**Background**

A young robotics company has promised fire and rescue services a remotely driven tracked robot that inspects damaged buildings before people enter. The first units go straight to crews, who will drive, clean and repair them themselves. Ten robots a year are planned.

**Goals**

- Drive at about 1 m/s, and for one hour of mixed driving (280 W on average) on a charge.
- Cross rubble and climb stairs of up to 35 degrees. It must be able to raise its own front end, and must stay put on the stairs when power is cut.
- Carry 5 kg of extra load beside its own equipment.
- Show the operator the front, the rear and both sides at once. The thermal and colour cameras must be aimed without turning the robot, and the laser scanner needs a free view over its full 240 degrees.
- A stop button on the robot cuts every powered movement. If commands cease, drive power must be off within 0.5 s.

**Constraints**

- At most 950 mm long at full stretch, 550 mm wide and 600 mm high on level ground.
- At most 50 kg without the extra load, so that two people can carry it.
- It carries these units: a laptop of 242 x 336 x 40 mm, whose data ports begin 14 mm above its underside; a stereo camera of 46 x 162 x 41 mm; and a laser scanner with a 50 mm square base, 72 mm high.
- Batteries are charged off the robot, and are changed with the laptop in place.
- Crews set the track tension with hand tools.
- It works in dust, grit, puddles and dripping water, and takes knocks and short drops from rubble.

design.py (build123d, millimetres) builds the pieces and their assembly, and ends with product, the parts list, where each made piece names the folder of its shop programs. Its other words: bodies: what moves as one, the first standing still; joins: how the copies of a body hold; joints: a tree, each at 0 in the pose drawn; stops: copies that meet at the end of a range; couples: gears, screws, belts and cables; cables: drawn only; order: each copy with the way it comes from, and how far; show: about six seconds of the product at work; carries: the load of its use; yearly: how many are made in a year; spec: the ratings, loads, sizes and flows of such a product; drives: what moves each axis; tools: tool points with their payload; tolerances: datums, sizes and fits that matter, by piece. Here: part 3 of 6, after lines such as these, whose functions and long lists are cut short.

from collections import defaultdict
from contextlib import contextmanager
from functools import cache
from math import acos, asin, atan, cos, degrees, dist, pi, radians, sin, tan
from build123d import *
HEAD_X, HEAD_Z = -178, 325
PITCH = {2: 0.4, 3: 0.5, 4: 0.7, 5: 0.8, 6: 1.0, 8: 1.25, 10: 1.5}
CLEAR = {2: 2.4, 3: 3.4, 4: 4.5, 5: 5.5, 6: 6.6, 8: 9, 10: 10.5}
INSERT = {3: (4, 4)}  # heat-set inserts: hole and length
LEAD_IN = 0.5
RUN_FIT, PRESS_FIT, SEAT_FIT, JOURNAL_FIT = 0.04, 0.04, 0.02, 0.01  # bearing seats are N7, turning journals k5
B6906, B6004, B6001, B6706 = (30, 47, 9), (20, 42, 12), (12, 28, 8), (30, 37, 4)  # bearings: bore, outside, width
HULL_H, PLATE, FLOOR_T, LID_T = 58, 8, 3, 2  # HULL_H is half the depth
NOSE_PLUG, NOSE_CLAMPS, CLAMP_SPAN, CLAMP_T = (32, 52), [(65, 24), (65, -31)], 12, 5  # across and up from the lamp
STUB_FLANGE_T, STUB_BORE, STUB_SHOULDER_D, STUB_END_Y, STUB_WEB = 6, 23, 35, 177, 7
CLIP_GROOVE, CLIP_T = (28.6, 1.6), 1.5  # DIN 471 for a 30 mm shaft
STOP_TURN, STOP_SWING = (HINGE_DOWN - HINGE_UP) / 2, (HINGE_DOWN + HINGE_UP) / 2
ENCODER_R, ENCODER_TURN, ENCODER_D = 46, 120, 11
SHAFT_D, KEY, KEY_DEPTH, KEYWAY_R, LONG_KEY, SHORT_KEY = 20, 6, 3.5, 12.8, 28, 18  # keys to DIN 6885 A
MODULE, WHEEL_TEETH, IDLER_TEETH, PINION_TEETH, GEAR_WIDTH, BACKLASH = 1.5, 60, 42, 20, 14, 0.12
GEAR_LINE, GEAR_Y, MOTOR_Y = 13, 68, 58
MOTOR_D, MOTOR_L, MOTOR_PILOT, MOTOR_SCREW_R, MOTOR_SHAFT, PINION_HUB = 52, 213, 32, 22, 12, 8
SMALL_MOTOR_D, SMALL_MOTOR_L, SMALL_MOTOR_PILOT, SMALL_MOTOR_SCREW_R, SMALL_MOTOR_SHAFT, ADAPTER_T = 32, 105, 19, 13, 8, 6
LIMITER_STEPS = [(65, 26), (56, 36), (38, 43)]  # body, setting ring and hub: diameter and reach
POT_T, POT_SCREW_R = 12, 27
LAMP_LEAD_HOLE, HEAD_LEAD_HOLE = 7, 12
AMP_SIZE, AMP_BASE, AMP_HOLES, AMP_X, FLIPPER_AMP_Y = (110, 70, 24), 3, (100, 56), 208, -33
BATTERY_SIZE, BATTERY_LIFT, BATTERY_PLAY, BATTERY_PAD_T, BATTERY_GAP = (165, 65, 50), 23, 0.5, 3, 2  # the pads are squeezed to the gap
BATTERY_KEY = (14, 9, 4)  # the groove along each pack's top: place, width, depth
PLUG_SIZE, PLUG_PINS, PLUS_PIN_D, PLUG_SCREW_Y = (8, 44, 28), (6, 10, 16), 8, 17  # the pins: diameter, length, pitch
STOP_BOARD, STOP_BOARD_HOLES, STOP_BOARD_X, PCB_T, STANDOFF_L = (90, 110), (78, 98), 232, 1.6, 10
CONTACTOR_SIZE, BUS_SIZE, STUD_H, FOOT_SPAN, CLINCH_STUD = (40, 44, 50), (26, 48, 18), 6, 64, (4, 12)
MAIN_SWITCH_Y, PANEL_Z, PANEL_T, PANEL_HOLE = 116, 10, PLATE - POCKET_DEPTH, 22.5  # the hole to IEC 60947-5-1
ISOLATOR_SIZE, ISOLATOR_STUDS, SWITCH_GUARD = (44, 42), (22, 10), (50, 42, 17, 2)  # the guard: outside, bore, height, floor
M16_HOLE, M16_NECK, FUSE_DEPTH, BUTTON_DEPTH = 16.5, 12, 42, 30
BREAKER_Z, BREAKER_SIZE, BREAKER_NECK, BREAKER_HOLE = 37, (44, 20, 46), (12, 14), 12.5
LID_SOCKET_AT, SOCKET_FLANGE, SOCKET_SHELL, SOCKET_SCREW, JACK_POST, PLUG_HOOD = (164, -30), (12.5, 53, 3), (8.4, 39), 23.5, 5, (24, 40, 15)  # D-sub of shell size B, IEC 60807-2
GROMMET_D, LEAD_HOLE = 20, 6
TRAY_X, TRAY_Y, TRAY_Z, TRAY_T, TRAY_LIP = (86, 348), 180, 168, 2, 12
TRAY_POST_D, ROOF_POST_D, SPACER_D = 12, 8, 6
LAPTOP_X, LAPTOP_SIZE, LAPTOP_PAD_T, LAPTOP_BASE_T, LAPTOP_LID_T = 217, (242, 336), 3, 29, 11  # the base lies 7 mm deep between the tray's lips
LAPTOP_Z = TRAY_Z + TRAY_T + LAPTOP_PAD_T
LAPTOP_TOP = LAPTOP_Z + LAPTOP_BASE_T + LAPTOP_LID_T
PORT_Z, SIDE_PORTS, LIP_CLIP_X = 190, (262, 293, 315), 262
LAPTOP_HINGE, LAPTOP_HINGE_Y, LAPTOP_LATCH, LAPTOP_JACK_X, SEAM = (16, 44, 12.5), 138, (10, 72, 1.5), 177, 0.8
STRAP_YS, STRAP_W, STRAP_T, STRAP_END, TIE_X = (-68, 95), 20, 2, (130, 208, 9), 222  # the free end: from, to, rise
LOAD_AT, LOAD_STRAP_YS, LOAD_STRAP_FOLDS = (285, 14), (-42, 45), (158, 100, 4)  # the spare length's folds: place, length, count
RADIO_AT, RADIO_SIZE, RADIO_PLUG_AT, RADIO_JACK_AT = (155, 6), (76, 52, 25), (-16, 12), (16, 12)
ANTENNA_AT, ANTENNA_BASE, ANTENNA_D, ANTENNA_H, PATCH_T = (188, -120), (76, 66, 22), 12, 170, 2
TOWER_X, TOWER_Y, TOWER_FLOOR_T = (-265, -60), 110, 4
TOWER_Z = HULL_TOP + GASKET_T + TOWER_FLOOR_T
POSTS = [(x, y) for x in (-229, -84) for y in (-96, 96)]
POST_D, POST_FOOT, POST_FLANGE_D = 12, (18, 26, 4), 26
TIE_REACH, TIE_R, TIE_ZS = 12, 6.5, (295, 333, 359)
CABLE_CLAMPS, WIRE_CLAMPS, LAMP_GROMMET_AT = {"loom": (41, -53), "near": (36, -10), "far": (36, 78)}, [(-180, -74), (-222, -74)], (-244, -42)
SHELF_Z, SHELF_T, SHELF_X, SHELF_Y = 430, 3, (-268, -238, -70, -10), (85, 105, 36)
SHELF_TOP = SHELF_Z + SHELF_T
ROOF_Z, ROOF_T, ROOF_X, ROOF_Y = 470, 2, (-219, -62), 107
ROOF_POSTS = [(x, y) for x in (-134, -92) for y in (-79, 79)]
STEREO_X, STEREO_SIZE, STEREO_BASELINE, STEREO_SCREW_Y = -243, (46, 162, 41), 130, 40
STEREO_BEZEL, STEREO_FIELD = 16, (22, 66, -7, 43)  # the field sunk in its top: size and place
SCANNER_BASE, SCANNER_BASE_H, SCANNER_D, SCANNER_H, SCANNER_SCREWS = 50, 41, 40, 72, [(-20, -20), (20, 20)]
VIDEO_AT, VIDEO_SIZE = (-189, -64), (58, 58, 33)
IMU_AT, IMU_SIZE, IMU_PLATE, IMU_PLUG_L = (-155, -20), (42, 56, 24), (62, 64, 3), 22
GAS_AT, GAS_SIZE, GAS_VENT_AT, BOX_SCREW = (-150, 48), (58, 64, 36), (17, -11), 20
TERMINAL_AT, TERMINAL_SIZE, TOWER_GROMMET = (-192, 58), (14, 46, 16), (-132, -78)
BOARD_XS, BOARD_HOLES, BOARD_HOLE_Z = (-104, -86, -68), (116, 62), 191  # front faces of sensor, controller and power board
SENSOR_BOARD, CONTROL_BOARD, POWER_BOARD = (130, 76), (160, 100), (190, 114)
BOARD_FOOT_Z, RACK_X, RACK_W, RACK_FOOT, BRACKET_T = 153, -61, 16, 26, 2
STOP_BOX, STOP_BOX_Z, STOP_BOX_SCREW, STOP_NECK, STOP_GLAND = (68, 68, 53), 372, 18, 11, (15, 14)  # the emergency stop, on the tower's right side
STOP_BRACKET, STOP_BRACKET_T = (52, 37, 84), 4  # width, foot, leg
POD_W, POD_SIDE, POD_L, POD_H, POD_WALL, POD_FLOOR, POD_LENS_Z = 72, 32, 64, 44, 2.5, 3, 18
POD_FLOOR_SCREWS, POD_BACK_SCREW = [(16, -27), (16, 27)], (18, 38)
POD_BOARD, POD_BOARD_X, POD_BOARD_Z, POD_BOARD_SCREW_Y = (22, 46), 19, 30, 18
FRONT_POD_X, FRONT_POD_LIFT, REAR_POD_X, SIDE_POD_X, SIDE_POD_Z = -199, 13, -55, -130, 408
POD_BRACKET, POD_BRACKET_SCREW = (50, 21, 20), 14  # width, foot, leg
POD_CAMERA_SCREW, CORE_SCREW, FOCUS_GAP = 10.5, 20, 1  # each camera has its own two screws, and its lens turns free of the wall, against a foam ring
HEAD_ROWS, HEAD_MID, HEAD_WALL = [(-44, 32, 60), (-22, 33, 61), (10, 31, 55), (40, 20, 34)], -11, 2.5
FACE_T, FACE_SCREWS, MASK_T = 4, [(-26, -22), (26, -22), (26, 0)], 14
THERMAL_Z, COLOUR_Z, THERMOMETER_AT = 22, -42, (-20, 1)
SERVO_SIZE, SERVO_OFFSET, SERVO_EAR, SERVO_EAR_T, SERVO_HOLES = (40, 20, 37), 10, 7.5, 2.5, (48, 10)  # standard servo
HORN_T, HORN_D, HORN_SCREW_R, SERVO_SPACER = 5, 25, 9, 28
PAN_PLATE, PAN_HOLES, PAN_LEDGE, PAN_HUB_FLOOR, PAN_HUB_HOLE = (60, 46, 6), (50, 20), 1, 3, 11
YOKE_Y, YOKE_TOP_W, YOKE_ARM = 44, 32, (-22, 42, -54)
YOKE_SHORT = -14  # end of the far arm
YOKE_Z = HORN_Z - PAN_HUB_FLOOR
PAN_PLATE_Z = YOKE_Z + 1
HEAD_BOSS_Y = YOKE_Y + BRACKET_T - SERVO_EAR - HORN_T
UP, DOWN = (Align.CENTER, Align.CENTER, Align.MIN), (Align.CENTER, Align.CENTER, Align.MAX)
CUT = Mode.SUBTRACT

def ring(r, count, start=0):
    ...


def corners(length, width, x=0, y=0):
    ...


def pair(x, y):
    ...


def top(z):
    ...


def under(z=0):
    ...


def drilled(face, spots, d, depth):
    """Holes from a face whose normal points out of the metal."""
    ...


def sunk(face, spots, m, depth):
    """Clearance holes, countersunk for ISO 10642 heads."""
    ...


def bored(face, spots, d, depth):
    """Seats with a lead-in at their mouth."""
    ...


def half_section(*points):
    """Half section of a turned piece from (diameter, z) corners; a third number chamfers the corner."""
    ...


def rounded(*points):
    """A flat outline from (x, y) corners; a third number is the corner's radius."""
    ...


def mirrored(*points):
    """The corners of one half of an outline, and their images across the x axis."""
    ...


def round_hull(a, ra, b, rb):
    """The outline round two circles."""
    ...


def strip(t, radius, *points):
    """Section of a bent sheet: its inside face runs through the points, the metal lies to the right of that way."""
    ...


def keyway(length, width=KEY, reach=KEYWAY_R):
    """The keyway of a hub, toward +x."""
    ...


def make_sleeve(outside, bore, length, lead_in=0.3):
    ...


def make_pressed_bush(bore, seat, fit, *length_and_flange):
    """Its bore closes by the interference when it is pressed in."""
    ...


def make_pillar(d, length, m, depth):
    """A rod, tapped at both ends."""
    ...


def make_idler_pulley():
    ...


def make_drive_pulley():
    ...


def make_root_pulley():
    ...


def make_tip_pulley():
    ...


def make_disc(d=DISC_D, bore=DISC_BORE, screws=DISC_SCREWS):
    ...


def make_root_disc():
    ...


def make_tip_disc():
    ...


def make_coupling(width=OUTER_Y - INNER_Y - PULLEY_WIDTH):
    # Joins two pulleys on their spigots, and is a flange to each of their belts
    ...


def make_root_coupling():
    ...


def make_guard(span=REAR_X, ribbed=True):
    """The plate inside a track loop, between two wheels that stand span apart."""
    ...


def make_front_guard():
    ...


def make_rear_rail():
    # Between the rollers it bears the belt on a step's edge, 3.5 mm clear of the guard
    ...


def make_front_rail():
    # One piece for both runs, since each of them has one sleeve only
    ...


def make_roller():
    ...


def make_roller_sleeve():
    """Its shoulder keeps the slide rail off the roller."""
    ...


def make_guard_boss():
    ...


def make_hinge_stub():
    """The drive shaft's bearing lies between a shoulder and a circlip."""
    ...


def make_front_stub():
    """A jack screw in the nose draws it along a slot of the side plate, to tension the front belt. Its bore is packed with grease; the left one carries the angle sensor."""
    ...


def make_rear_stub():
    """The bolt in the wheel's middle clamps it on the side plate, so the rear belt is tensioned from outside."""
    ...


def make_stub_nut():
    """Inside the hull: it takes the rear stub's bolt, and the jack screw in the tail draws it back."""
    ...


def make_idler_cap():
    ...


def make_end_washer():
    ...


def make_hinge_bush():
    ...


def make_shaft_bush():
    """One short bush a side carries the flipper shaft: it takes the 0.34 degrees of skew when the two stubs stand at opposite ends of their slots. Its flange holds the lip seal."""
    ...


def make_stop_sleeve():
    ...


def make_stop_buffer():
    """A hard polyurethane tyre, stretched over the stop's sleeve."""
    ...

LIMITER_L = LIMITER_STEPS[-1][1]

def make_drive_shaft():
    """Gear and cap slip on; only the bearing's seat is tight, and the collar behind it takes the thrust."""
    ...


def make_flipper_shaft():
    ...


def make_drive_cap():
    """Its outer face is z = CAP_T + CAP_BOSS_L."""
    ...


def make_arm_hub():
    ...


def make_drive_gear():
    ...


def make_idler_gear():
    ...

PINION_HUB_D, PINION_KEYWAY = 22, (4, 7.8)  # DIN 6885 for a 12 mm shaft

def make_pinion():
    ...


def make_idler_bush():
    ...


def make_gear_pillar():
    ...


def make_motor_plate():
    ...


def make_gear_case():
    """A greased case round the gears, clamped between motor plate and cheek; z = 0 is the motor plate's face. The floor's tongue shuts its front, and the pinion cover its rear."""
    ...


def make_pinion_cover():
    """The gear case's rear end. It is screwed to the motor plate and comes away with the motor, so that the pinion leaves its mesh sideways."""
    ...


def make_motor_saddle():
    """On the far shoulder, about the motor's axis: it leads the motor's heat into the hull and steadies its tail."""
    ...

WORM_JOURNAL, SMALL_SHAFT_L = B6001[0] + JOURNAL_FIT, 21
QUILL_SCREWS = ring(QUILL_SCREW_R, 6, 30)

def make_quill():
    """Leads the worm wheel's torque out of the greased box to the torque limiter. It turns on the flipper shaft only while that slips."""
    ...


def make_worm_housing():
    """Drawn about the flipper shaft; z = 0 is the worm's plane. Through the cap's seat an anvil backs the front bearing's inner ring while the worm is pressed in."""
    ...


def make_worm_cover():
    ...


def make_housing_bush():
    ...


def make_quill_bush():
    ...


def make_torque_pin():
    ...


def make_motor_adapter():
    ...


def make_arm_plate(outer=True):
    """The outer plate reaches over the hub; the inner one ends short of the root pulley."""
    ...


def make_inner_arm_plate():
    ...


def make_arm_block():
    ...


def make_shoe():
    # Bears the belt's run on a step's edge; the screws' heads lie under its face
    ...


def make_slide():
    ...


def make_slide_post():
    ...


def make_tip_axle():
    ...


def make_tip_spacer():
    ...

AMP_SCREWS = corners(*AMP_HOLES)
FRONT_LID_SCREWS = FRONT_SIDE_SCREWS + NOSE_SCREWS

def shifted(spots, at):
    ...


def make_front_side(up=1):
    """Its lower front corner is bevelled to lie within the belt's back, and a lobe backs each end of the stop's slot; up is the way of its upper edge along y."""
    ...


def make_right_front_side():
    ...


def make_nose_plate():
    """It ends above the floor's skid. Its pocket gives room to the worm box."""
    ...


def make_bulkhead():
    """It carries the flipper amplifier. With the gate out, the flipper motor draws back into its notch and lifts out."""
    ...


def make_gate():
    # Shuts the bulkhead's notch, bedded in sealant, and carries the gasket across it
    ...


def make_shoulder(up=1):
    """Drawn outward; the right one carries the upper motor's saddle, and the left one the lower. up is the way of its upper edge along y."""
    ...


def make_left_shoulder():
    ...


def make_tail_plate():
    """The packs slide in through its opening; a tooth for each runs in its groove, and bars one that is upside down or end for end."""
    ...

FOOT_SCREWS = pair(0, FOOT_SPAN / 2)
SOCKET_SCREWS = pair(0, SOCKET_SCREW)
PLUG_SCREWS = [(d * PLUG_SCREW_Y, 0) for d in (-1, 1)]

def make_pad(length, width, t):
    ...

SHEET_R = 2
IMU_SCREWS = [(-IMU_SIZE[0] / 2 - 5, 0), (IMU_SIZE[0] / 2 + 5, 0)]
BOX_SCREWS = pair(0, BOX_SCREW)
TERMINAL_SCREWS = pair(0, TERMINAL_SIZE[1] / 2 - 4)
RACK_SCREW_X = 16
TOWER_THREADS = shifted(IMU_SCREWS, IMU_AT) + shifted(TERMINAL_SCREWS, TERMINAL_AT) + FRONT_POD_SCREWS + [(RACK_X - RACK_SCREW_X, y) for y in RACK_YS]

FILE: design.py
def make_tower_floor():
    with BuildPart() as floor:
        extrude(rounded(*mirrored((TOWER_X[0], TOWER_Y, 8), (TOWER_X[1], TOWER_Y, 4))), TOWER_FLOOR_T)
        face = top(TOWER_FLOOR_T)
        drilled(face, FRONT_LID_SCREWS, CLEAR[4], TOWER_FLOOR_T)
        drilled(face, POSTS, CLEAR[5], TOWER_FLOOR_T)
        drilled(face, TOWER_THREADS, 3, TOWER_FLOOR_T)
        drilled(face, shifted(BOX_SCREWS, GAS_AT), CLEAR[3], TOWER_FLOOR_T)
        drilled(face, [TOWER_GROMMET], GROMMET_D, TOWER_FLOOR_T)
        drilled(face, [LAMP_GROMMET_AT], LEAD_HOLE, TOWER_FLOOR_T)
    return floor.part


def make_post():
    return make_pillar(POST_D, SHELF_Z - TOWER_Z - POST_FOOT[2], 5, 14)


def make_post_foot():
    d, height, floor = POST_FOOT
    with BuildPart() as foot:
        revolve(half_section((CLEAR[5], 0), (POST_FLANGE_D, 0, LEAD_IN), (POST_FLANGE_D, floor, LEAD_IN), (d, floor), (d, height, 1.5), (POST_D + 0.1, height, LEAD_IN), (POST_D + 0.1, floor), (CLEAR[5], floor)), Axis.Z)
    return foot.part


SERVO_SCREWS = corners(*SERVO_HOLES, SERVO_OFFSET)
PAN_SCREWS = [(HEAD_X + y, x) for x, y in SERVO_SCREWS]
PAN_POSTS = corners(*PAN_HOLES, HEAD_X)
POD_BRACKET_Y = SHELF_Y[1] + 1
POD_BRACKET_SCREWS = [p for d in (-1, 1) for p in pair(SIDE_POD_X + d * POD_BACK_SCREW[0], POD_BRACKET_Y - POD_BRACKET_SCREW)]
REAR_POD_SCREWS = shifted(POD_FLOOR_SCREWS, (REAR_POD_X, 0))
SHELF_UNIT_SCREWS = shifted(SCANNER_SCREWS, (HEAD_X, 0)) + shifted(BOX_SCREWS, VIDEO_AT) + pair(STEREO_X, STEREO_SCREW_Y)
SHELF_CABLE_AT = (-118, 0)


def make_shelf():
    (nose, front, rear, tail), (nose_y, y, tail_y) = SHELF_X, SHELF_Y
    with BuildPart() as shelf:
        extrude(rounded(*mirrored((nose, nose_y, 4), (front, nose_y, 3), (front, y, 5), (rear, y, 5), (rear, tail_y, 4), (tail, tail_y, 8))), SHELF_T)
        face = top(SHELF_T)
        drilled(face, POSTS, CLEAR[5], SHELF_T)
        drilled(face, ROOF_POSTS + SHELF_UNIT_SCREWS + POD_BRACKET_SCREWS[1::2], CLEAR[3], SHELF_T)
        drilled(face, POD_BRACKET_SCREWS[::2] + REAR_POD_SCREWS, 3, SHELF_T)
        sunk(face, PAN_SCREWS + PAN_POSTS, 3, SHELF_T)
        drilled(face, [SHELF_CABLE_AT], GROMMET_D, SHELF_T)
    return shelf.part


def make_roof():
    with BuildPart() as roof:
        with BuildSketch():
            add(rounded(*mirrored((ROOF_X[0], ROOF_Y, 6), (ROOF_X[1], ROOF_Y, 6))))
            with Locations((HEAD_X, 0)):
                RectangleRounded(SCANNER_BASE + 2, SCANNER_BASE + 2, 2, mode=CUT)
        extrude(amount=ROOF_T)
        drilled(top(ROOF_T), ROOF_POSTS, CLEAR[3], ROOF_T)
    return roof.part


def make_roof_post():
    return make_pillar(ROOF_POST_D, ROOF_Z - SHELF_TOP, 3, 8)


def make_imu_plate():
    length, width, t = IMU_PLATE
    with BuildPart() as plate:
        with BuildSketch():
            RectangleRounded(length, width, 10)
        extrude(amount=t)
        drilled(top(t), IMU_SCREWS, CLEAR[3], t)
    return plate.part


def angle_profile(foot, leg, t=BRACKET_T):
    """Inside of an angle whose heel is the origin: the foot runs toward -x, the leg up."""
    return [(-foot, t), (-t, t), (-t, leg)]


RACK_HOLES = [(0, BOARD_HOLE_Z - TOWER_Z + d * BOARD_HOLES[1] / 2) for d in (-1, 1)]
RACK_H = RACK_HOLES[1][1] + 8


def make_rack():
    with BuildPart() as rack:
        extrude(Plane.XZ * strip(BRACKET_T, SHEET_R, *angle_profile(RACK_FOOT, RACK_H)), RACK_W / 2, both=True)
        drilled(top(BRACKET_T), [(-RACK_SCREW_X, 0)], CLEAR[3], BRACKET_T)
        drilled(Plane.YZ, RACK_HOLES, CLEAR[3], BRACKET_T)
    return rack.part


POD_BRACKET_HOLES = [(d * POD_BACK_SCREW[0], SIDE_POD_Z + POD_BACK_SCREW[1] - SHELF_TOP) for d in (-1, 1)]

def make_pod_bracket():
    width, foot, leg = POD_BRACKET
    with BuildPart() as bracket:
        extrude(Plane.XZ * strip(BRACKET_T, SHEET_R, *angle_profile(foot, leg)), width / 2, both=True)
        drilled(top(BRACKET_T), pair(-POD_BRACKET_SCREW, POD_BACK_SCREW[0]), CLEAR[3], BRACKET_T)
        drilled(Plane.YZ, POD_BRACKET_HOLES, CLEAR[3], BRACKET_T)
    return bracket.part


STOP_BOX_SCREWS = [(d * STOP_BOX_SCREW, d * STOP_BOX_SCREW) for d in (-1, 1)]


def make_stop_bracket():
    # Hangs under the shelf on the right pod bracket's screws, and holds the emergency stop high up and far from the hinge
    (width, foot, leg), t, edge, (post_x, post_y) = STOP_BRACKET, STOP_BRACKET_T, SHELF_Y[1], ROOF_POSTS[1]
    with BuildPart() as bracket:
        extrude(Plane.XZ * strip(t, t, *angle_profile(foot, leg, t)), width / 2, both=True)
        drilled(top(t), pair(POD_BRACKET_Y - POD_BRACKET_SCREW - edge, POD_BACK_SCREW[0]), 3, t)
        drilled(top(t), [(post_y - edge, post_x - SIDE_POD_X)], 9, t)
        drilled(Plane.YZ, shifted(STOP_BOX_SCREWS, (0, SHELF_Z - STOP_BOX_Z)), CLEAR[4], t)
    return bracket.part


def pod_face(side):
    """One of the two slanted faces of a pod, at its lens."""
    return Plane(((POD_SIDE + POD_L) / 2, side * (POD_W - POD_L + POD_SIDE) / 2, POD_LENS_Z), x_dir=(-side, 1, 0), z_dir=(1, side, 0))


POD_BOARD_SCREWS = pair(POD_BOARD_X - 4, POD_BOARD_SCREW_Y)
POD_BACK_SCREWS = [(d * POD_BACK_SCREW[0], POD_BACK_SCREW[1]) for d in (-1, 1)]
POD_CAMERA_SCREWS, CORE_SCREWS = pair(0, POD_CAMERA_SCREW), [(d * CORE_SCREW, 0) for d in (-1, 1)]


def make_pod():
    """An open V-shaped housing for two cameras that look 45 degrees to each side of +x."""
    tip, lean = POD_W / 2 - POD_L + POD_SIDE, POD_WALL * tan(radians(22.5))
    with BuildPart() as pod:
        extrude(rounded(*mirrored((0, POD_W / 2, 3), (POD_SIDE, POD_W / 2, 5), (POD_L, tip, 5))), POD_H)
        room = rounded(*mirrored((POD_WALL + 2, POD_W / 2 - POD_WALL, 1), (POD_SIDE - lean, POD_W / 2 - POD_WALL, 2.5), (POD_L - POD_WALL, tip - lean, 2.5)))
        extrude(top(POD_FLOOR) * room, POD_H, mode=CUT)
        with Locations(*POD_BOARD_SCREWS):
            Cylinder(4, POD_BOARD_Z, align=UP)
        for side in (-1, 1):
            drilled(pod_face(side), [(0, 0)], 12.5, POD_WALL + 0.5)
            drilled(pod_face(side), POD_CAMERA_SCREWS, CLEAR[2], POD_WALL + 0.5)
        drilled(top(POD_BOARD_Z), POD_BOARD_SCREWS, INSERT[3][0], 7)
        drilled(top(POD_FLOOR), POD_FLOOR_SCREWS, CLEAR[3], POD_FLOOR)
        drilled(Plane.YZ.offset(POD_WALL + 2), POD_BACK_SCREWS, INSERT[3][0], POD_WALL + 2)
    return pod.part


def make_spacer(length):
    return make_sleeve(SPACER_D, CLEAR[3], length)


BOARD_GAP = BOARD_XS[1] - BOARD_XS[0] - PCB_T
RACK_GAP = RACK_X - BRACKET_T - BOARD_XS[2] - PCB_T


def make_board(size, holes):
    with BuildPart() as board:
        with BuildSketch():
            RectangleRounded(*size, 2)
        extrude(amount=PCB_T)
        drilled(top(PCB_T), holes, 3.2, PCB_T)
    return board.part


def rack_holes(size):
    """The tower's boards stand with their lower edges at one height."""
    return corners(*BOARD_HOLES, 0, BOARD_HOLE_Z - BOARD_FOOT_Z - size[1] / 2)


def make_sensor_board():
    return make_board(SENSOR_BOARD, rack_holes(SENSOR_BOARD))


def make_control_board():
    return make_board(CONTROL_BOARD, rack_holes(CONTROL_BOARD))


def make_power_board():
    return make_board(POWER_BOARD, rack_holes(POWER_BOARD))


def make_stop_board():
    return make_board(STOP_BOARD, corners(*STOP_BOARD_HOLES))


POD_BOARD_HOLES = shifted(POD_BOARD_SCREWS, (-POD_BOARD_X, 0))


def make_pod_board():
    return make_board(POD_BOARD, POD_BOARD_HOLES)


# ======== Sensor head

YOKE_TOP = YOKE_Z - HEAD_Z
YOKE_PROFILE = [(YOKE_Y, YOKE_SHORT), (YOKE_Y, YOKE_TOP - BRACKET_T), (-YOKE_Y, YOKE_TOP - BRACKET_T), (-YOKE_Y, YOKE_ARM[2])]
YOKE_KNEE = (YOKE_TOP - 14, YOKE_TOP - 40)
HORN_SCREWS = pair(0, HORN_SCREW_R)
PIVOT_D, PIVOT_BUSH_D = 6, 9


def make_yoke():
    front, rear, bottom = YOKE_ARM
    half = YOKE_TOP_W / 2
    arm = lambda rear, end: Plane.XZ * rounded((-half, YOKE_TOP), (-half, YOKE_KNEE[0]), (front, YOKE_KNEE[1]), (front, end, 8), (rear, end, 8), (rear, YOKE_KNEE[1], 10), (half, YOKE_KNEE[0]), (half, YOKE_TOP))
    with BuildPart() as yoke:
        extrude(arm(rear, bottom), 2 * YOKE_Y, dir=(0, -1, 0))
        extrude(arm(-front, YOKE_SHORT), 2 * YOKE_Y, dir=(0, 1, 0))
        extrude(Plane.YZ * strip(BRACKET_T, SHEET_R, *YOKE_PROFILE), rear, both=True, mode=Mode.INTERSECT)
        drilled(top(YOKE_TOP), HORN_SCREWS, CLEAR[3], BRACKET_T)
        drilled(top(YOKE_TOP), [(0, 0)], 7, BRACKET_T)
        near = Plane.XZ.offset(YOKE_Y + BRACKET_T)
        with BuildSketch(near):
            with Locations((SERVO_OFFSET, 0)):
                RectangleRounded(SERVO_SIZE[0] + 1, SERVO_SIZE[1] + 1, 1)
        extrude(amount=-BRACKET_T, mode=CUT)
        drilled(near, SERVO_SCREWS, CLEAR[3], BRACKET_T)
        drilled(Plane.XZ.offset(-YOKE_Y), [(0, 0)], PIVOT_BUSH_D, BRACKET_T)
    return yoke.part


def make_servo_spacer():
    return make_pillar(SPACER_D, SERVO_SPACER, 3, 7)


PAN_SEAT = B6706[1] - SEAT_FIT


def make_pan_plate():
    # Holds the bearing that the head hangs on, so that the pan servo's spline carries torque only
    length, width, t = PAN_PLATE
    with BuildPart() as plate:
        with BuildSketch():
            RectangleRounded(length, width, 8)
        extrude(amount=t)
        bored(top(t), [(0, 0)], PAN_SEAT, t - PAN_LEDGE)
        drilled(top(t), [(0, 0)], B6706[1] - 2, t)
        sunk(under(), corners(*PAN_HOLES), 3, t)
    return plate.part


def make_pan_hub():
    """A cup round the servo's horn; its rim rests on the bearing's inner ring, and z = 0 is the yoke's top."""
    d, rim = B6706[0] + JOURNAL_FIT, PAN_PLATE_Z + PAN_LEDGE + B6706[2] - YOKE_Z
    with BuildPart() as hub:
        revolve(half_section((PAN_HUB_HOLE, 0), (d, 0, LEAD_IN), (d, rim), (B6706[0] + 2, rim), (B6706[0] + 2, rim + 1.5), (HORN_D + 0.2, rim + 1.5, 0.3), (HORN_D + 0.2, PAN_HUB_FLOOR), (PAN_HUB_HOLE, PAN_HUB_FLOOR)), Axis.Z)
        drilled(top(PAN_HUB_FLOOR), HORN_SCREWS, CLEAR[3], PAN_HUB_FLOOR)
    return hub.part


def make_pan_post():
    return make_pillar(SPACER_D, SHELF_Z - PAN_PLATE_Z - PAN_PLATE[2], 3, 7)


NUT_BAR = (7, 18, 4)  # behind the yoke, for two screws of the tilt servo


def make_nut_bar():
    length, width, t = NUT_BAR
    with BuildPart() as bar:
        with BuildSketch():
            RectangleRounded(length, width, 2)
        extrude(amount=t)
        drilled(top(t), pair(0, SERVO_HOLES[1] / 2), 3, t)
    return bar.part


def make_pivot_bush():
    return make_pressed_bush(PIVOT_D + 0.1, PIVOT_BUSH_D, 2 * PRESS_FIT, BRACKET_T + 2, PIVOT_BUSH_D + 5, YOKE_Y - HEAD_BOSS_Y - 0.5)


def head_section(x, half_w, half_h):
    with BuildSketch(Plane.YZ.offset(x)) as section:
        with Locations((0, HEAD_MID)):
            Ellipse(half_w, half_h)
    return section.sketch


FACE_X = HEAD_ROWS[0][0]
HEAD_CABLE_Z = 6


def make_head_shell():
    last = HEAD_ROWS[-1]
    room = [(x - (HEAD_WALL if x == last[0] else 0), w - HEAD_WALL, h - HEAD_WALL) for x, w, h in HEAD_ROWS]
    with BuildPart() as shell:
        loft([head_section(*row) for row in HEAD_ROWS])
        loft([head_section(*row) for row in room], mode=CUT)
        for side in (-1, 1):
            with Locations(Plane((0, side * HEAD_BOSS_Y, 0), z_dir=(0, side, 0))):
                Cylinder(14, 9, align=DOWN)
        with Locations(Plane.YZ.offset(FACE_X)), Locations(*FACE_SCREWS):
            Cylinder(4.5, 14, align=UP)
        drilled(Plane.XZ.offset(HEAD_BOSS_Y), HORN_SCREWS, INSERT[3][0], 9)
        drilled(Plane.XZ.offset(HEAD_BOSS_Y), [(0, 0)], PIVOT_D + 0.1, 2 * HEAD_BOSS_Y)  # the horn's centre screw goes in through the pivot pin's hole
        drilled(Plane.YZ.offset(FACE_X + 14), FACE_SCREWS, INSERT[3][0], 14)
        drilled(Plane.YZ.offset(last[0]), [(0, HEAD_CABLE_Z)], HEAD_LEAD_HOLE, 8)
    return shell.part


def make_head_face():
    x, half_w, half_h = HEAD_ROWS[0]
    front = Plane((x - FACE_T, 0, 0), x_dir=(0, -1, 0), z_dir=(-1, 0, 0))
    with BuildPart() as face:
        loft([head_section(x - FACE_T, half_w - 1.5, half_h - 1.5), head_section(x, half_w, half_h)])
        drilled(front, [(0, THERMAL_Z), (0, COLOUR_Z)], 25.5, FACE_T)
        sunk(front, [p for z in (THERMAL_Z, COLOUR_Z) for p in shifted(CORE_SCREWS, (0, z))], 3, FACE_T)
        drilled(front, [(-THERMOMETER_AT[0], THERMOMETER_AT[1])], 7, FACE_T)
        drilled(front, [(-y, z) for y, z in FACE_SCREWS], CLEAR[3], FACE_T)
    return face.part


def make_head_mask():
    """The silver tear-drop round the thermal lens and the thermometer."""
    tip = (THERMOMETER_AT[0] - 1, THERMOMETER_AT[1] - 4)
    with BuildPart() as mask:
        loft([Plane.YZ.offset(FACE_X - FACE_T - rise) * round_hull(tip, small, (0, THERMAL_Z), big) for rise, small, big in ((0, 9, 23), (MASK_T - 4, 8, 22.5), (MASK_T, 6, 20.5))], ruled=True)
        drilled(Plane.YZ.offset(FACE_X - FACE_T), [(0, THERMAL_Z)], 34, MASK_T)
        drilled(Plane.YZ.offset(FACE_X - FACE_T), [THERMOMETER_AT], 12.2, MASK_T)
    return mask.part


# ======== Bought parts

HEADS = {"ISO4762": {2: (3.8, 2, 1.5), 3: (5.5, 3, 2.5), 4: (7, 4, 3), 5: (8.5, 5, 4), 6: (10, 6, 5), 8: (13, 8, 6)},  # head diameter, height, key
         "ISO7380": {3: (5.7, 1.65, 2), 4: (7.6, 2.2, 2.5), 5: (9.5, 2.75, 3), 6: (10.5, 3.3, 4), 10: (17.5, 5.5, 6)},
         "ISO10642": {3: (6.72, 1.86, 2), 4: (8.96, 2.48, 2.5), 5: (11.2, 3.1, 3)},
         "ISO4026": {4: (4, 0, 2), 5: (5, 0, 2.5), 6: (6, 0, 3), 8: (8, 0, 4)}}
LOCK_NUTS = {3: (5.5, 2.4, 4), 4: (7, 3.2, 5)}  # ISO 10511: across flats, height of the hexagon, height


def hexagon(across_flats, z, height, mode=Mode.ADD):
    extrude(top(z) * rounded(*ring(across_flats / 2 / cos(pi / 6), 6)), height, mode=mode)


def make_screw(standard, m, length):
    d, height, key = HEADS[standard][m]
    head = {"ISO4762": [(m, 0), (d, 0), (d, height, m / 10), (0, height)],
            "ISO7380": [(m, 0), (d, 0), (d, 0.15 * height), (0.85 * d, 0.55 * height), (0.5 * d, height), (0, height)],
            "ISO10642": [(m, -height), (d, 0), (0, 0)], "ISO4026": [(m, 0), (0, 0)]}[standard]
    with BuildPart() as screw:
        revolve(half_section((0, -length), (m, -length, m / 10), *head), Axis.Z)
        hexagon(key, head[-1][1], -0.5 * (height or m), CUT)
    return screw.part


def make_hex_bolt(length):
    with BuildPart() as bolt:
        Cylinder(2.5, length, align=DOWN)
        hexagon(8, 0, HEX_HEAD)
    return bolt.part


def make_nut(bore, across_flats, height):
    with BuildPart() as nut:
        hexagon(across_flats, 0, height)
        drilled(top(height), [(0, 0)], bore, height)
    return nut.part


def make_lock_nut(m):
    across_flats, body, height = LOCK_NUTS[m]
    with BuildPart() as nut:
        hexagon(across_flats, 0, body)
        Cylinder(across_flats / 2 - 0.2, height, align=UP)
        drilled(top(height), [(0, 0)], m, height)
    return nut.part


def make_turned(*section):
    with BuildPart() as piece:
        revolve(half_section(*section), Axis.Z)
    return piece.part


def make_inner_ring(bore, outside, width):
    split = bore + 0.32 * (outside - bore)
    return make_turned((bore, 0, 0.3), (split, 0), (split, width), (bore, width, 0.3))


def make_outer_ring(bore, outside, width):
    split = bore + 0.32 * (outside - bore) + 0.6
    return make_turned((split, 0), (outside, 0, 0.3), (outside, width, 0.3), (split, width))


def make_circlip(outside=STUB_SHOULDER_D, bore=CLIP_GROOVE[0], t=CLIP_T):
    with BuildPart() as clip:
        Cylinder(outside / 2, t, align=UP)
        drilled(top(t), [(0, 0)], bore, t)
        Box(outside, 4, t, align=(Align.MIN, Align.CENTER, Align.MIN), mode=CUT)
    return clip.part


def make_key(length):
    with BuildPart() as key:
        with BuildSketch():
            SlotOverall(length, KEY)
        extrude(amount=KEY)
    return key.part


LIMITER_SET_SCREW = (LIMITER_STEPS[1][1] + LIMITER_L) / 2


def make_limiter():
    """Hardened balls that disc springs hold in their seats; z = 0 is its flange. A hook spanner reaches the setting ring with the floor off."""
    (body, a), (nut, b), (hub, c) = LIMITER_STEPS
    with BuildPart() as limiter:
        revolve(half_section((SHAFT_D, 0, LEAD_IN), (body, 0, LEAD_IN), (body, a, 1), (nut, a), (nut, b, LEAD_IN), (hub, b), (hub, c, LEAD_IN), (SHAFT_D, c, LEAD_IN)), Axis.Z)
        keyway(c)
        with Locations((0, 0, b)), PolarLocations(nut / 2, 6):
            Box(5, 5, b - a - 2, align=DOWN, mode=CUT)
        drilled(under(), QUILL_SCREWS, 5, 12)
        drilled(Plane((0, hub / 2, LIMITER_SET_SCREW), z_dir=(0, 1, 0)), [(0, 0)], 5, hub / 2)
    return limiter.part


MOTOR_SCREWS, SMALL_MOTOR_SCREWS = ring(MOTOR_SCREW_R, 4, 45), ring(SMALL_MOTOR_SCREW_R, 4, 45)


def make_motor(d, can, length, pilot, shaft, screws, m):
    """Planetary head, motor, and brake and encoder behind it; the flange is z = 0."""
    head, tail = -0.35 * length, -0.82 * length
    with BuildPart() as motor:
        revolve(half_section((shaft + 0.1, -10), (shaft + 0.1, 2), (pilot, 2, 0.3), (pilot, 0), (d, 0, LEAD_IN), (d, head), (can, head), (can, tail), (d - 6, tail), (d - 6, -length, 2), (0, -length), (0, -10)), Axis.Z)
        drilled(top(0), screws, m, 10)
    return motor.part


def make_motor_shaft():
    end, (key, reach) = GEAR_Y + GEAR_WIDTH + PINION_HUB - MOTOR_Y, PINION_KEYWAY
    with BuildPart() as shaft:
        revolve(half_section((0, -9.9), (MOTOR_SHAFT, -9.9), (MOTOR_SHAFT, end, LEAD_IN), (0, end)), Axis.Z)
        with Locations((0, 0, end - 2)):
            Box(reach - 0.3, key, 18, align=(Align.MIN, Align.CENTER, Align.MAX))
    return shaft.part


def make_small_motor_shaft():
    with BuildPart() as shaft:
        revolve(half_section((0, -9.9), (SMALL_MOTOR_SHAFT, -9.9), (SMALL_MOTOR_SHAFT, SMALL_SHAFT_L, 0.3), (0, SMALL_SHAFT_L)), Axis.Z)
        with Locations((SMALL_MOTOR_SHAFT / 2, 0, SMALL_SHAFT_L)):
            Box(2, SMALL_MOTOR_SHAFT, 12, align=DOWN, mode=CUT)
    return shaft.part


def make_pot_case():
    with BuildPart() as case:
        revolve(half_section((29, 0), (44, 0), (44, POT_T, 1), (26, POT_T), (26, 2), (29, 2)), Axis.Z)
        with BuildSketch():
            SlotCenterToCenter(2 * POT_SCREW_R, 9, rotation=90)
            Circle(15, mode=CUT)
        extrude(amount=3)
        drilled(top(3), pair(0, POT_SCREW_R), CLEAR[3], 3)
    return case.part


def make_hinge_scale():
    with BuildPart() as scale:
        with BuildSketch():
            SlotArc(Edge.make_circle(ENCODER_R, start_angle=-STOP_SWING - 4, end_angle=STOP_SWING + 4), 10)
        extrude(amount=1.3)
    return scale.part


def make_case(size, radius, edge, screws=()):
    """A small instrument case on z = 0, with M3 threads in its underside."""
    with BuildPart() as case:
        with BuildSketch():
            RectangleRounded(size[0], size[1], radius)
        extrude(amount=size[2])
        fillet(case.edges().group_by(Axis.Z)[-1], edge)
        if screws:
            drilled(top(7), screws, 3, 7)
    return case.part


def seam(plane, length, width, radius):
    """The joint between two shells of a case."""
    with BuildSketch(plane, mode=Mode.PRIVATE) as groove:
        Rectangle(length + SEAM, width + SEAM)
        RectangleRounded(length - 2 * SEAM, width - 2 * SEAM, radius, mode=CUT)
    extrude(groove.sketch, SEAM, mode=CUT)


def make_footed(size, foot, screws, m):
    """A unit on a base plate that is screwed down from above."""
    with BuildPart() as unit:
        add(make_case(size, 4, 2))
        with BuildSketch():
            RectangleRounded(foot[0], foot[1], 4)
        extrude(amount=foot[2])
        drilled(top(foot[2]), screws, CLEAR[m], foot[2])
    return unit.part


def make_amplifier():
    length, width, height = AMP_SIZE
    with BuildPart() as amplifier:
        add(make_footed((length - 22, width - 16, height), (length, width, AMP_BASE), AMP_SCREWS, 4))
        with GridLocations(0, width - 8, 1, 2):
            Box(length - 30, 8, 14, align=UP)
    return amplifier.part


def make_terminal_unit(size):
    """Contactor or bus bar, with two M8 studs on top."""
    with BuildPart() as unit:
        add(make_footed(size, (size[0] - 10, FOOT_SPAN + 12, AMP_BASE), FOOT_SCREWS, 4))
        with Locations(*pair(0, size[1] / 4)):
            Cylinder(4, size[2] + STUD_H, align=UP)
    return unit.part


def make_stop_box():
    """Its gland points to +y."""
    _, width, height = STOP_BOX
    with BuildPart() as box:
        add(make_case(STOP_BOX, 6, 3))
        with Locations(Plane((0, width / 2, height / 3), z_dir=(0, 1, 0))):
            Cylinder(STOP_GLAND[0] / 2, STOP_GLAND[1], align=UP)
        drilled(top(height), [(0, 0)], 22, STOP_NECK)
        drilled(under(), [(x, -y) for x, y in STOP_BOX_SCREWS], 4, 9)
    return box.part


def make_stop_button():
    with BuildPart() as button:
        revolve(half_section((0, -STOP_NECK), (22, -STOP_NECK), (22, 0), (30, 0), (30, 8), (20, 8), (20, 14), (40, 14), (40, 26, 5), (0, 26)), Axis.Z)
    return button.part


SWITCH_NECK = SWITCH_GUARD[3] + PANEL_T + 9


def make_main_switch():
    with BuildPart() as switch:
        revolve(half_section((0, -SWITCH_NECK), (22, -SWITCH_NECK), (22, 0), (32, 0), (32, 4, 1), (0, 4)), Axis.Z)
        Box(8, 28, 14, align=UP)
    return switch.part


def make_isolator():
    (d, length), (pitch, stud) = ISOLATOR_SIZE, ISOLATOR_STUDS
    with BuildPart() as isolator:
        revolve(half_section((22, 0), (d, 0, 1), (d, length, 2), (0, length), (0, 10), (22, 10)), Axis.Z)
        with Locations((-pitch / 2, 0, length), (pitch / 2, 0, length)):
            Cylinder(4, stud, align=UP)
    return isolator.part


def make_panel_fitting(depth, *head):
    """Button or fuse holder with an M16 neck; its terminals end at the depth given."""
    return make_turned((0, -depth), (9, -depth), (9, 7 - depth), (14, 7 - depth), (14, -M16_NECK), (16, -M16_NECK), (16, 0), *head)


BREAKER_STUDS = ring(BREAKER_SIZE[0] / 4, 2)


def make_breaker():
    """z = 0 is its face behind the panel."""
    (d, length), depth = BREAKER_NECK, BREAKER_SIZE[2]
    with BuildPart() as breaker:
        Box(*BREAKER_SIZE, align=DOWN)
        fillet(breaker.edges().filter_by(Axis.Z), 3)
        Cylinder(d / 2, length, align=UP)
        with Locations(*BREAKER_STUDS):
            Cylinder(4, depth + STUD_H + 2, align=DOWN)
    return breaker.part


def make_breaker_boot():
    d, length = BREAKER_NECK
    with BuildPart() as boot:
        hexagon(17, 0, 5)
        revolve(half_section((0, 5), (16, 5), (14, 14, 2), (0, 14)), Axis.Z)
        drilled(under(), [(0, 0)], d, length - PLATE + 1)
    return boot.part


def make_lid_socket():
    """z = 0 is the lid's underside."""
    length, width, t = SOCKET_FLANGE
    with BuildPart() as socket:
        with BuildSketch():
            RectangleRounded(length, width, 2)
        extrude(amount=-t)
        with BuildSketch(top(LID_T + JACK_POST)):
            RectangleRounded(*SOCKET_SHELL, 2)
        extrude(amount=-LID_T - JACK_POST - t - 8)
        drilled(top(0), SOCKET_SCREWS, 3, t)
    return socket.part


def make_jack_post():
    with BuildPart() as post:
        hexagon(5, 0, JACK_POST)
        Cylinder(1.5, LID_T + SOCKET_FLANGE[2], align=DOWN)
        drilled(top(JACK_POST), [(0, 0)], 3, JACK_POST - 1)
    return post.part


def make_lid_plug():
    """Its leads leave the low hood toward -x."""
    length, width, t = SOCKET_FLANGE
    with BuildPart() as plug:
        with BuildSketch():
            RectangleRounded(length, width, 2)
        extrude(amount=t)
        add(Pos((length - PLUG_HOOD[0]) / 2, 0) * make_case(PLUG_HOOD, 3, 2))
        drilled(top(t), SOCKET_SCREWS, CLEAR[3], t)
    return plug.part


def make_battery():
    """z = 0 is its front end, with the two sockets; the upper, larger one is plus."""
    (length, width, height), (key_x, key_w, key_h), (d, depth, pitch) = BATTERY_SIZE, BATTERY_KEY, PLUG_PINS
    with BuildPart() as pack:
        add(make_case((width, height, length), 4, 2))
        with Locations((key_x, height / 2)):
            Box(key_w, 2 * key_h, length, align=UP, mode=CUT)
        for spot, socket in zip(pair(0, pitch / 2), (PLUS_PIN_D, d)):
            drilled(under(), [spot], socket, depth + 1)
    return pack.part


def make_battery_plug():
    """z = 0 is its back; the studs reach through the wall."""
    (t, width, height), (d, length, pitch) = PLUG_SIZE, PLUG_PINS
    with BuildPart() as plug:
        add(make_pad(width, height, t))
        for spot, pin in zip(pair(0, pitch / 2), (d, PLUS_PIN_D)):
            with Locations(spot):
                Cylinder(pin / 2, t + length, align=UP)
                Cylinder(d / 2, length, align=DOWN)
        drilled(under(), PLUG_SCREWS, 3, 6)
    return plug.part


def make_grommet(t, leads=()):
    """Open, or with a membrane that is pierced for each lead."""
    bore = 0 if leads else GROMMET_D - 5
    with BuildPart() as grommet:
        revolve(half_section((bore, -2), (GROMMET_D - 1, -2), (GROMMET_D + 1.4, 0), (GROMMET_D, 0), (GROMMET_D, t), (GROMMET_D + 5, t), (GROMMET_D + 5, t + 2, 1), (bore, t + 2)), Axis.Z)
        for x, y, d in leads:
            drilled(top(t + 2), [(x, y)], d, t + 4)
    return grommet.part


def make_lead_bush(hole, length):
    """Its collar stands on z = 0."""
    return make_turned((hole - 3, 1.5), (hole + 3, 1.5, 0.5), (hole + 3, 0), (hole + 0.08, 0), (hole + 0.08, -length, 0.4), (hole - 3, -length))


def make_cable_tie(reach=TIE_REACH, r=TIE_R, lock_side=1):
    """Round a post and the cables beside it."""
    with BuildPart() as tie:
        with BuildSketch():
            add(round_hull((0, 0), POST_D / 2 + 1, (reach, 0), r + 1))
            add(round_hull((0, 0), POST_D / 2, (reach, 0), r), mode=CUT)
            with Locations((-1, lock_side * (POST_D / 2 + 2.5))):
                Rectangle(5, 4)
        extrude(amount=4)
    return tie.part


def make_bundle_tie(bore):
    with BuildPart() as tie:
        with BuildSketch():
            Circle(bore / 2 + 1)
            with Locations((bore / 2 + 2.5, 0)):
                Rectangle(4, 5)
            Circle(bore / 2, mode=CUT)
        extrude(amount=2, both=True)
    return tie.part


def make_saddle(side, bore, z):
    """A tie on its mount, round cables that run along x."""
    with BuildPart() as saddle:
        add(make_pad(side, side, z - bore / 2))
        with BuildSketch(Plane.YZ):
            with Locations((0, z)):
                Circle(bore / 2 + 1.5)
                Circle(bore / 2 - 0.1, mode=CUT)
        extrude(amount=2, both=True)
    return saddle.part


def make_lip_clip():
    """On the tray's lip, whose top is z = 0, with a tie round the antenna's lead."""
    z = PORT_Z - TRAY_Z - TRAY_LIP
    with BuildPart() as clip:
        with Locations((0, 0, -6)):
            Box(16, TRAY_T + 3, z + 3.5, align=UP)
        Box(16, TRAY_T, 6, align=DOWN, mode=CUT)
        with BuildSketch(Plane.XZ):
            with Locations((0, z)):
                Circle(3.5)
                Circle(1.9, mode=CUT)
        extrude(amount=2, both=True)
    return clip.part


def make_lead_clamp():
    with BuildPart() as clamp:
        with BuildSketch():
            SlotCenterToCenter(CLAMP_SPAN, 9)
        extrude(amount=CLAMP_T)
        Box(3, 9, 3, align=UP, mode=CUT)
        drilled(top(CLAMP_T), ring(CLAMP_SPAN / 2, 2), CLEAR[4], CLAMP_T)
    return clamp.part


def make_laptop_base():
    length, width = LAPTOP_SIZE
    with BuildPart() as base:
        add(make_case((length, width, LAPTOP_BASE_T), 6, 1.5))
        with Locations((-30, -width / 2, PORT_Z - LAPTOP_Z)), GridLocations(6, 0, 10, 1):
            Box(3, 3, 8, mode=CUT)
        with Locations(*[(x - LAPTOP_X, -width / 2, PORT_Z - LAPTOP_Z) for x in SIDE_PORTS]):
            Box(13, 6, 6, mode=CUT)
        drilled(Plane.XZ.offset(width / 2), [(LAPTOP_JACK_X - LAPTOP_X, 8)], 6, 4)
        seam(top(LAPTOP_BASE_T - 7), length, width, 6)
    return base.part


LAPTOP_HINGES = pair((LAPTOP_HINGE[0] - LAPTOP_SIZE[0]) / 2, LAPTOP_HINGE_Y)


def make_laptop_lid():
    length, width = LAPTOP_SIZE
    with BuildPart() as lid:
        add(make_case((length, width, LAPTOP_LID_T), 6, 4))
        seam(top(4), length, width, 6)
        with Locations(*LAPTOP_HINGES):
            Box(LAPTOP_HINGE[0] + SEAM, LAPTOP_HINGE[1] + SEAM, LAPTOP_LID_T, align=UP, mode=CUT)
        with Locations((length / 2 - LAPTOP_LATCH[0] / 2, 0, LAPTOP_LID_T)):
            Box(*LAPTOP_LATCH, align=DOWN, mode=CUT)
            with Locations(*pair(0, LAPTOP_HINGE_Y)):
                Box(LAPTOP_LATCH[0], 26, LAPTOP_LATCH[2], align=DOWN, mode=CUT)
    return lid.part


def make_strap(free_end=False):
    """Round laptop and tray; the far one's end is doubled back."""
    a, b = (LAPTOP_X + d * LAPTOP_SIZE[0] / 2 for d in (-1, 1))
    loop = lambda t: rounded((TRAY_X[0] - t, TRAY_Z - t), (TRAY_X[1] + t, TRAY_Z - t), (TRAY_X[1] + t, TRAY_Z + TRAY_T + t / 4), (b + t, LAPTOP_TOP - 6 + t / 4), (b - 1 + t, LAPTOP_TOP + t, 2 + t),
                             (a + 1 - t, LAPTOP_TOP + t, 2 + t), (a - t, LAPTOP_TOP - 6 + t / 4), (TRAY_X[0] - t, TRAY_Z + TRAY_T + t / 4))
    with BuildPart() as strap:
        extrude(Plane.XZ * loop(STRAP_T), STRAP_W / 2, both=True)
        extrude(Plane.XZ * loop(0), STRAP_W / 2, both=True, mode=CUT)
        if free_end:
            (tip, root, rise), z = STRAP_END, LAPTOP_TOP + STRAP_T / 2
            extrude(Plane.XZ * strip(STRAP_T, 4 * rise, (root, z), (root - 4 * rise, z + rise), (tip, z + rise)), STRAP_W / 2, both=True)
    return strap.part


def make_load_strap():
    """For the extra load; until then its spare length is folded on the laptop's lid."""
    x, length, count = LOAD_STRAP_FOLDS
    with BuildPart() as strap:
        add(make_strap())
        with Locations((x, 0, LAPTOP_TOP + STRAP_T)):
            Box(length, STRAP_W, count * STRAP_T, align=UP)
    return strap.part


def make_tie_strap():
    """Draws the two straps together; it is knotted into two loops."""
    a, b = STRAP_YS[0] - STRAP_W / 2, STRAP_YS[1] + STRAP_W / 2
    with BuildPart() as tie:
        with BuildSketch(Plane.YZ):
            with Locations((a, 0)):
                Rectangle(b - a, STRAP_T, align=(Align.MIN, Align.MIN))
            for y, half_l, half_h in ((a + 42, 24, 14), (b - 50, 20, 7)):
                with Locations((y, half_h + 0.5)):
                    Ellipse(half_l, half_h)
                    Ellipse(half_l - STRAP_T, half_h - STRAP_T, mode=CUT)
        extrude(amount=STRAP_W / 2, both=True)
    return tie.part


def make_radio():
    length, width, height = RADIO_SIZE
    with BuildPart() as radio:
        add(make_case(RADIO_SIZE, 12, 10))
        seam(top(5), length, width, 12)
        with Locations(RADIO_JACK_AT):
            Cylinder(2.5, height + 5, align=UP)
    return radio.part


def make_antenna():
    length, width, height = ANTENNA_BASE
    with BuildPart() as antenna:
        add(make_case(ANTENNA_BASE, 26, height - 7))
        with Locations((4, 4, 0)):
            Cylinder(ANTENNA_D / 2, ANTENNA_H, align=UP)
        fillet(antenna.edges().group_by(Axis.Z)[-1], ANTENNA_D / 2 - 1)
    return antenna.part


def make_stereo_camera():
    length, width, height = STEREO_SIZE
    with BuildPart() as camera:
        add(make_case(STEREO_SIZE, 4, 3, pair(0, STEREO_SCREW_Y)))
        front = Plane((-length / 2, 0, height / 2), x_dir=(0, -1, 0), z_dir=(-1, 0, 0))
        drilled(front, [(-STEREO_BASELINE / 2, 0), (STEREO_BASELINE / 2, 0)], 13, 8)
        drilled(front, [(-14, 0)], 4, 1)
        seam(front.offset(-STEREO_BEZEL), width, height, 2)
        with Locations((*STEREO_FIELD[2:], height)):
            Box(*STEREO_FIELD[:2], SEAM / 2, align=DOWN, mode=CUT)
    return camera.part


def make_scanner():
    with BuildPart() as scanner:
        add(make_case((SCANNER_BASE, SCANNER_BASE, SCANNER_BASE_H), 3, 1, SCANNER_SCREWS))
        revolve(half_section((0, SCANNER_BASE_H), (SCANNER_D + 3, SCANNER_BASE_H), (SCANNER_D + 3, SCANNER_BASE_H + 7, 1), (SCANNER_D, SCANNER_BASE_H + 7), (SCANNER_D - 2, SCANNER_H - 7),
                             (SCANNER_D, SCANNER_H - 7), (SCANNER_D, SCANNER_H, 1.5), (0, SCANNER_H)), Axis.Z)
        with Locations(*[(x, y, SCANNER_BASE_H) for x, y in corners(SCANNER_D, SCANNER_D)]):
            Cylinder(2.5, 2, align=DOWN, mode=CUT)
            Cylinder(2, 2, align=DOWN)
    return scanner.part


def make_imu():
    return make_footed(IMU_SIZE, (IMU_SIZE[0] + 18, 16, 2), IMU_SCREWS, 3)


def make_round_plug(d, length):
    """A locking ring, a body and a cord grip."""
    return make_turned((0, 0), (d, 0), (d, 0.4 * length, LEAD_IN), (d - 1.5, 0.4 * length), (d - 1.5, 0.75 * length), (d - 3, length), (0, length))

def make_video_box():
    with BuildPart() as box:
        add(make_case(VIDEO_SIZE, 3, 1, BOX_SCREWS))
        with Locations(Plane((-8, -VIDEO_SIZE[1] / 2, VIDEO_SIZE[2] / 2), z_dir=(0, -1, 0))):
            Cylinder(4.5, 5, align=UP)
    return box.part


def make_gas_sensor():
    with BuildPart() as sensor:
        add(make_case(GAS_SIZE, 2, 1, BOX_SCREWS))
        drilled(top(GAS_SIZE[2]), [GAS_VENT_AT], 6, 2)
    return sensor.part


def make_terminal_strip():
    length, width, height = TERMINAL_SIZE
    with BuildPart() as terminals:
        Box(length, width, 4, align=UP)
        with GridLocations(0, 7.5, 1, 4):
            Box(length, 6.5, height, align=UP)
        drilled(top(height), [(x, y) for x in (-3.5, 3.5) for y in (-11.25, -3.75, 3.75, 11.25)], 4, 4)
        drilled(top(4), TERMINAL_SCREWS, CLEAR[3], 4)
    return terminals.part


def make_lens(d, length, thread, grip):
    """Its thread reaches through a wall into the camera, grip behind its shoulder; it is turned to focus, and locked with varnish."""
    return make_turned((thread - 4, -grip - 5), (thread, -grip - 5), (thread, 0), (d - 2, 0), (d - 2, 0.6 * length), (d, 0.6 * length), (d, length, LEAD_IN), (d - 4, length), (d - 6, length - 2),
                       (d - 6, length - 4), (thread - 4, length - 4))


def make_lens_glass(d, length):
    return make_turned((0, length - 4), (d - 6, length - 4), (d - 6, length - 2), (0, length - 1))


def make_board_camera():
    with BuildPart() as camera:
        Box(16, 16, 10, align=DOWN)
        with Locations((0, 0, -10)):
            Box(22, 22, PCB_T, align=DOWN)
        Box(5, 2 * POD_CAMERA_SCREW + 5, 5, align=DOWN)
        drilled(top(0), [(0, 0)], 12, 7)
        drilled(top(0), POD_CAMERA_SCREWS, 2, 5)
    return camera.part


def make_camera_core():
    with BuildPart() as camera:
        with BuildSketch():
            SlotCenterToCenter(2 * CORE_SCREW, 7)
        extrude(amount=-6)
        revolve(half_section((0, 0), (34, 0), (34, -40, 2), (0, -40)), Axis.Z)
        drilled(top(0), [(0, 0)], 25, 7)
        drilled(top(0), CORE_SCREWS, 3, 6)
    return camera.part


def make_servo():
    """The ears' face toward the output is z = 0."""
    length, width, height = SERVO_SIZE
    with BuildPart() as servo:
        with Locations((SERVO_OFFSET, 0, SERVO_EAR)):
            Box(length, width, height, align=DOWN)
        fillet(servo.edges().filter_by(Axis.Z), 1.5)
        with Locations((SERVO_OFFSET, 0, 0)):
            Box(length + 15, width - 2, SERVO_EAR_T, align=DOWN)
        drilled(top(0), SERVO_SCREWS, CLEAR[3], SERVO_EAR_T)
        drilled(top(SERVO_EAR), [(0, 0)], 6.1, 6)
    return servo.part


def make_servo_spline():
    return make_turned((0, SERVO_EAR - 5.9), (6, SERVO_EAR - 5.9), (6, SERVO_EAR + HORN_T - 1.5, 0.3), (3, SERVO_EAR + HORN_T - 1.5), (3, SERVO_EAR - 3), (0, SERVO_EAR - 3))


def make_horn(hole, t):
    """Its outer face is z = 0."""
    with BuildPart() as horn:
        revolve(half_section((CLEAR[3], 0), (HORN_D, 0), (HORN_D, -t), (10, -t), (10, 0.5 - HORN_T), (6, 0.5 - HORN_T), (6, -1.5), (CLEAR[3], -1.5)), Axis.Z)
        drilled(top(0), HORN_SCREWS, hole, t)
    return horn.part


JACK_L, HEX_HEAD = 40, 3.5


# ======== Parts list

def female(d, spots, z0, z1, pitch=None):
    return [{"male": False, "d": d, "pitch": pitch or PITCH[d], "from": [x, y, z0], "to": [x, y, z1]} for x, y in spots]


def male(d, pitch, z0, z1):
    return [{"male": True, "d": d, "pitch": pitch, "from": [0, 0, z0], "to": [0, 0, z1]}]


AL, AL7075, SHEET, STEEL, C45 = "aluminium 6061-T6", "aluminium 7075-T6", "aluminium 5052-H32", "alloy steel 42CrMo4", "steel C45"
GEAR_STEEL, OILED_BRONZE = "case-hardening steel 16MnCr5", "sintered bronze"  # the bronze is bar that is filled with oil
BLACK, DISC_GREY, BRIGHT, DARK_STEEL = "#1c1c1e anodised", "#4b483c anodised", "aluminium", "blackened steel"
CENTRE = [(0, 0)]
PIECES, SHAPES = {}, {}


def made(name, shape, material, finish):
    PIECES[name], SHAPES[name] = {"folder": name.lower().replace(" ", "_"), "material": material, "finish": finish}, shape


def bought(name, shape, sold_as, finish=None, **more):
    PIECES[name], SHAPES[name] = {"bought": sold_as, **({"finish": finish} if finish else {}), **more}, shape


made("Idler pulley", make_idler_pulley, AL, BLACK)
made("Drive pulley", make_drive_pulley, AL, BLACK)
made("Root pulley", make_root_pulley, AL, BLACK)
made("Tip pulley", make_tip_pulley, AL, BLACK)
made("Wheel disc", make_disc, AL, DISC_GREY)
made("Root disc", make_root_disc, AL, DISC_GREY)
made("Tip disc", make_tip_disc, AL, DISC_GREY)
made("Drive coupling", make_coupling, AL, DISC_GREY)
made("Root coupling", make_root_coupling, AL, DISC_GREY)
made("Rear guard", make_guard, AL, BLACK)
made("Front guard", make_front_guard, AL, BLACK)
made("Rear rail", make_rear_rail, "acetal (POM)", "black plastic")
made("Front rail", make_front_rail, "acetal (POM)", "black plastic")
made("Roller", make_roller, "acetal (POM)", "black plastic")
made("Roller sleeve", make_roller_sleeve, AL7075, DISC_GREY)
made("Guard boss", make_guard_boss, AL, BLACK)
made("Hinge stub", make_hinge_stub, STEEL, DARK_STEEL)
made("Front stub", make_front_stub, AL7075, DISC_GREY)
made("Rear stub", make_rear_stub, AL7075, BRIGHT)
made("Stub nut", make_stub_nut, AL, BRIGHT)
made("Idler cap", make_idler_cap, AL, BLACK)
made("End washer", make_end_washer, C45, DARK_STEEL)
made("Hinge bush", make_hinge_bush, OILED_BRONZE, "bronze")
made("Shaft bush", make_shaft_bush, OILED_BRONZE, "bronze")
made("Stop buffer", make_stop_buffer, "TPU", "black rubber")
made("Stop sleeve", make_stop_sleeve, C45, DARK_STEEL)
made("Drive shaft", make_drive_shaft, STEEL, "steel")
made("Flipper shaft", make_flipper_shaft, "hardened shaft steel", DARK_STEEL)
made("Drive cap", make_drive_cap, AL7075, BLACK)
made("Arm hub", make_arm_hub, AL7075, BLACK)
made("Drive gear", make_drive_gear, GEAR_STEEL, "steel")
made("Idler gear", make_idler_gear, GEAR_STEEL, "steel")
made("Pinion", make_pinion, GEAR_STEEL, "steel")
made("Idler bush", make_idler_bush, OILED_BRONZE, "bronze")
made("Gear pillar", make_gear_pillar, STEEL, "steel")
made("Motor plate", make_motor_plate, AL, BRIGHT)
made("Gear case", make_gear_case, "PA12", "white plastic")
made("Pinion cover", make_pinion_cover, "PA12", "white plastic")
made("Motor saddle", make_motor_saddle, AL, BRIGHT)
made("Quill", make_quill, AL7075, DISC_GREY)
made("Worm housing", make_worm_housing, AL, BRIGHT)
made("Worm cover", make_worm_cover, AL, BRIGHT)
made("Housing bush", make_housing_bush, OILED_BRONZE, "bronze")
made("Quill bush", make_quill_bush, OILED_BRONZE, "bronze")
made("Torque pin", make_torque_pin, C45, DARK_STEEL)
made("Motor adapter", make_motor_adapter, AL, BRIGHT)
made("Outer arm plate", make_arm_plate, AL, BLACK)
made("Inner arm plate", make_inner_arm_plate, AL, BLACK)
made("Arm block", make_arm_block, AL, BLACK)
made("Shoe", make_shoe, "acetal (POM)", "black plastic")
made("Slide", make_slide, AL, BLACK)
made("Slide post", make_slide_post, "stainless steel 303", "stainless steel")
made("Tip axle", make_tip_axle, "stainless steel 303", "stainless steel")
made("Tip spacer", make_tip_spacer, AL, BRIGHT)
made("Front side", make_front_side, AL, BLACK)
made("Right front side", make_right_front_side, AL, BLACK)
made("Nose plate", make_nose_plate, AL, BLACK)
made("Bulkhead", make_bulkhead, AL, BLACK)
made("Gate", make_gate, AL, BLACK)
made("Shoulder", make_shoulder, AL, BLACK)
made("Left shoulder", make_left_shoulder, AL, BLACK)
made("Tail plate", make_tail_plate, AL, BLACK)
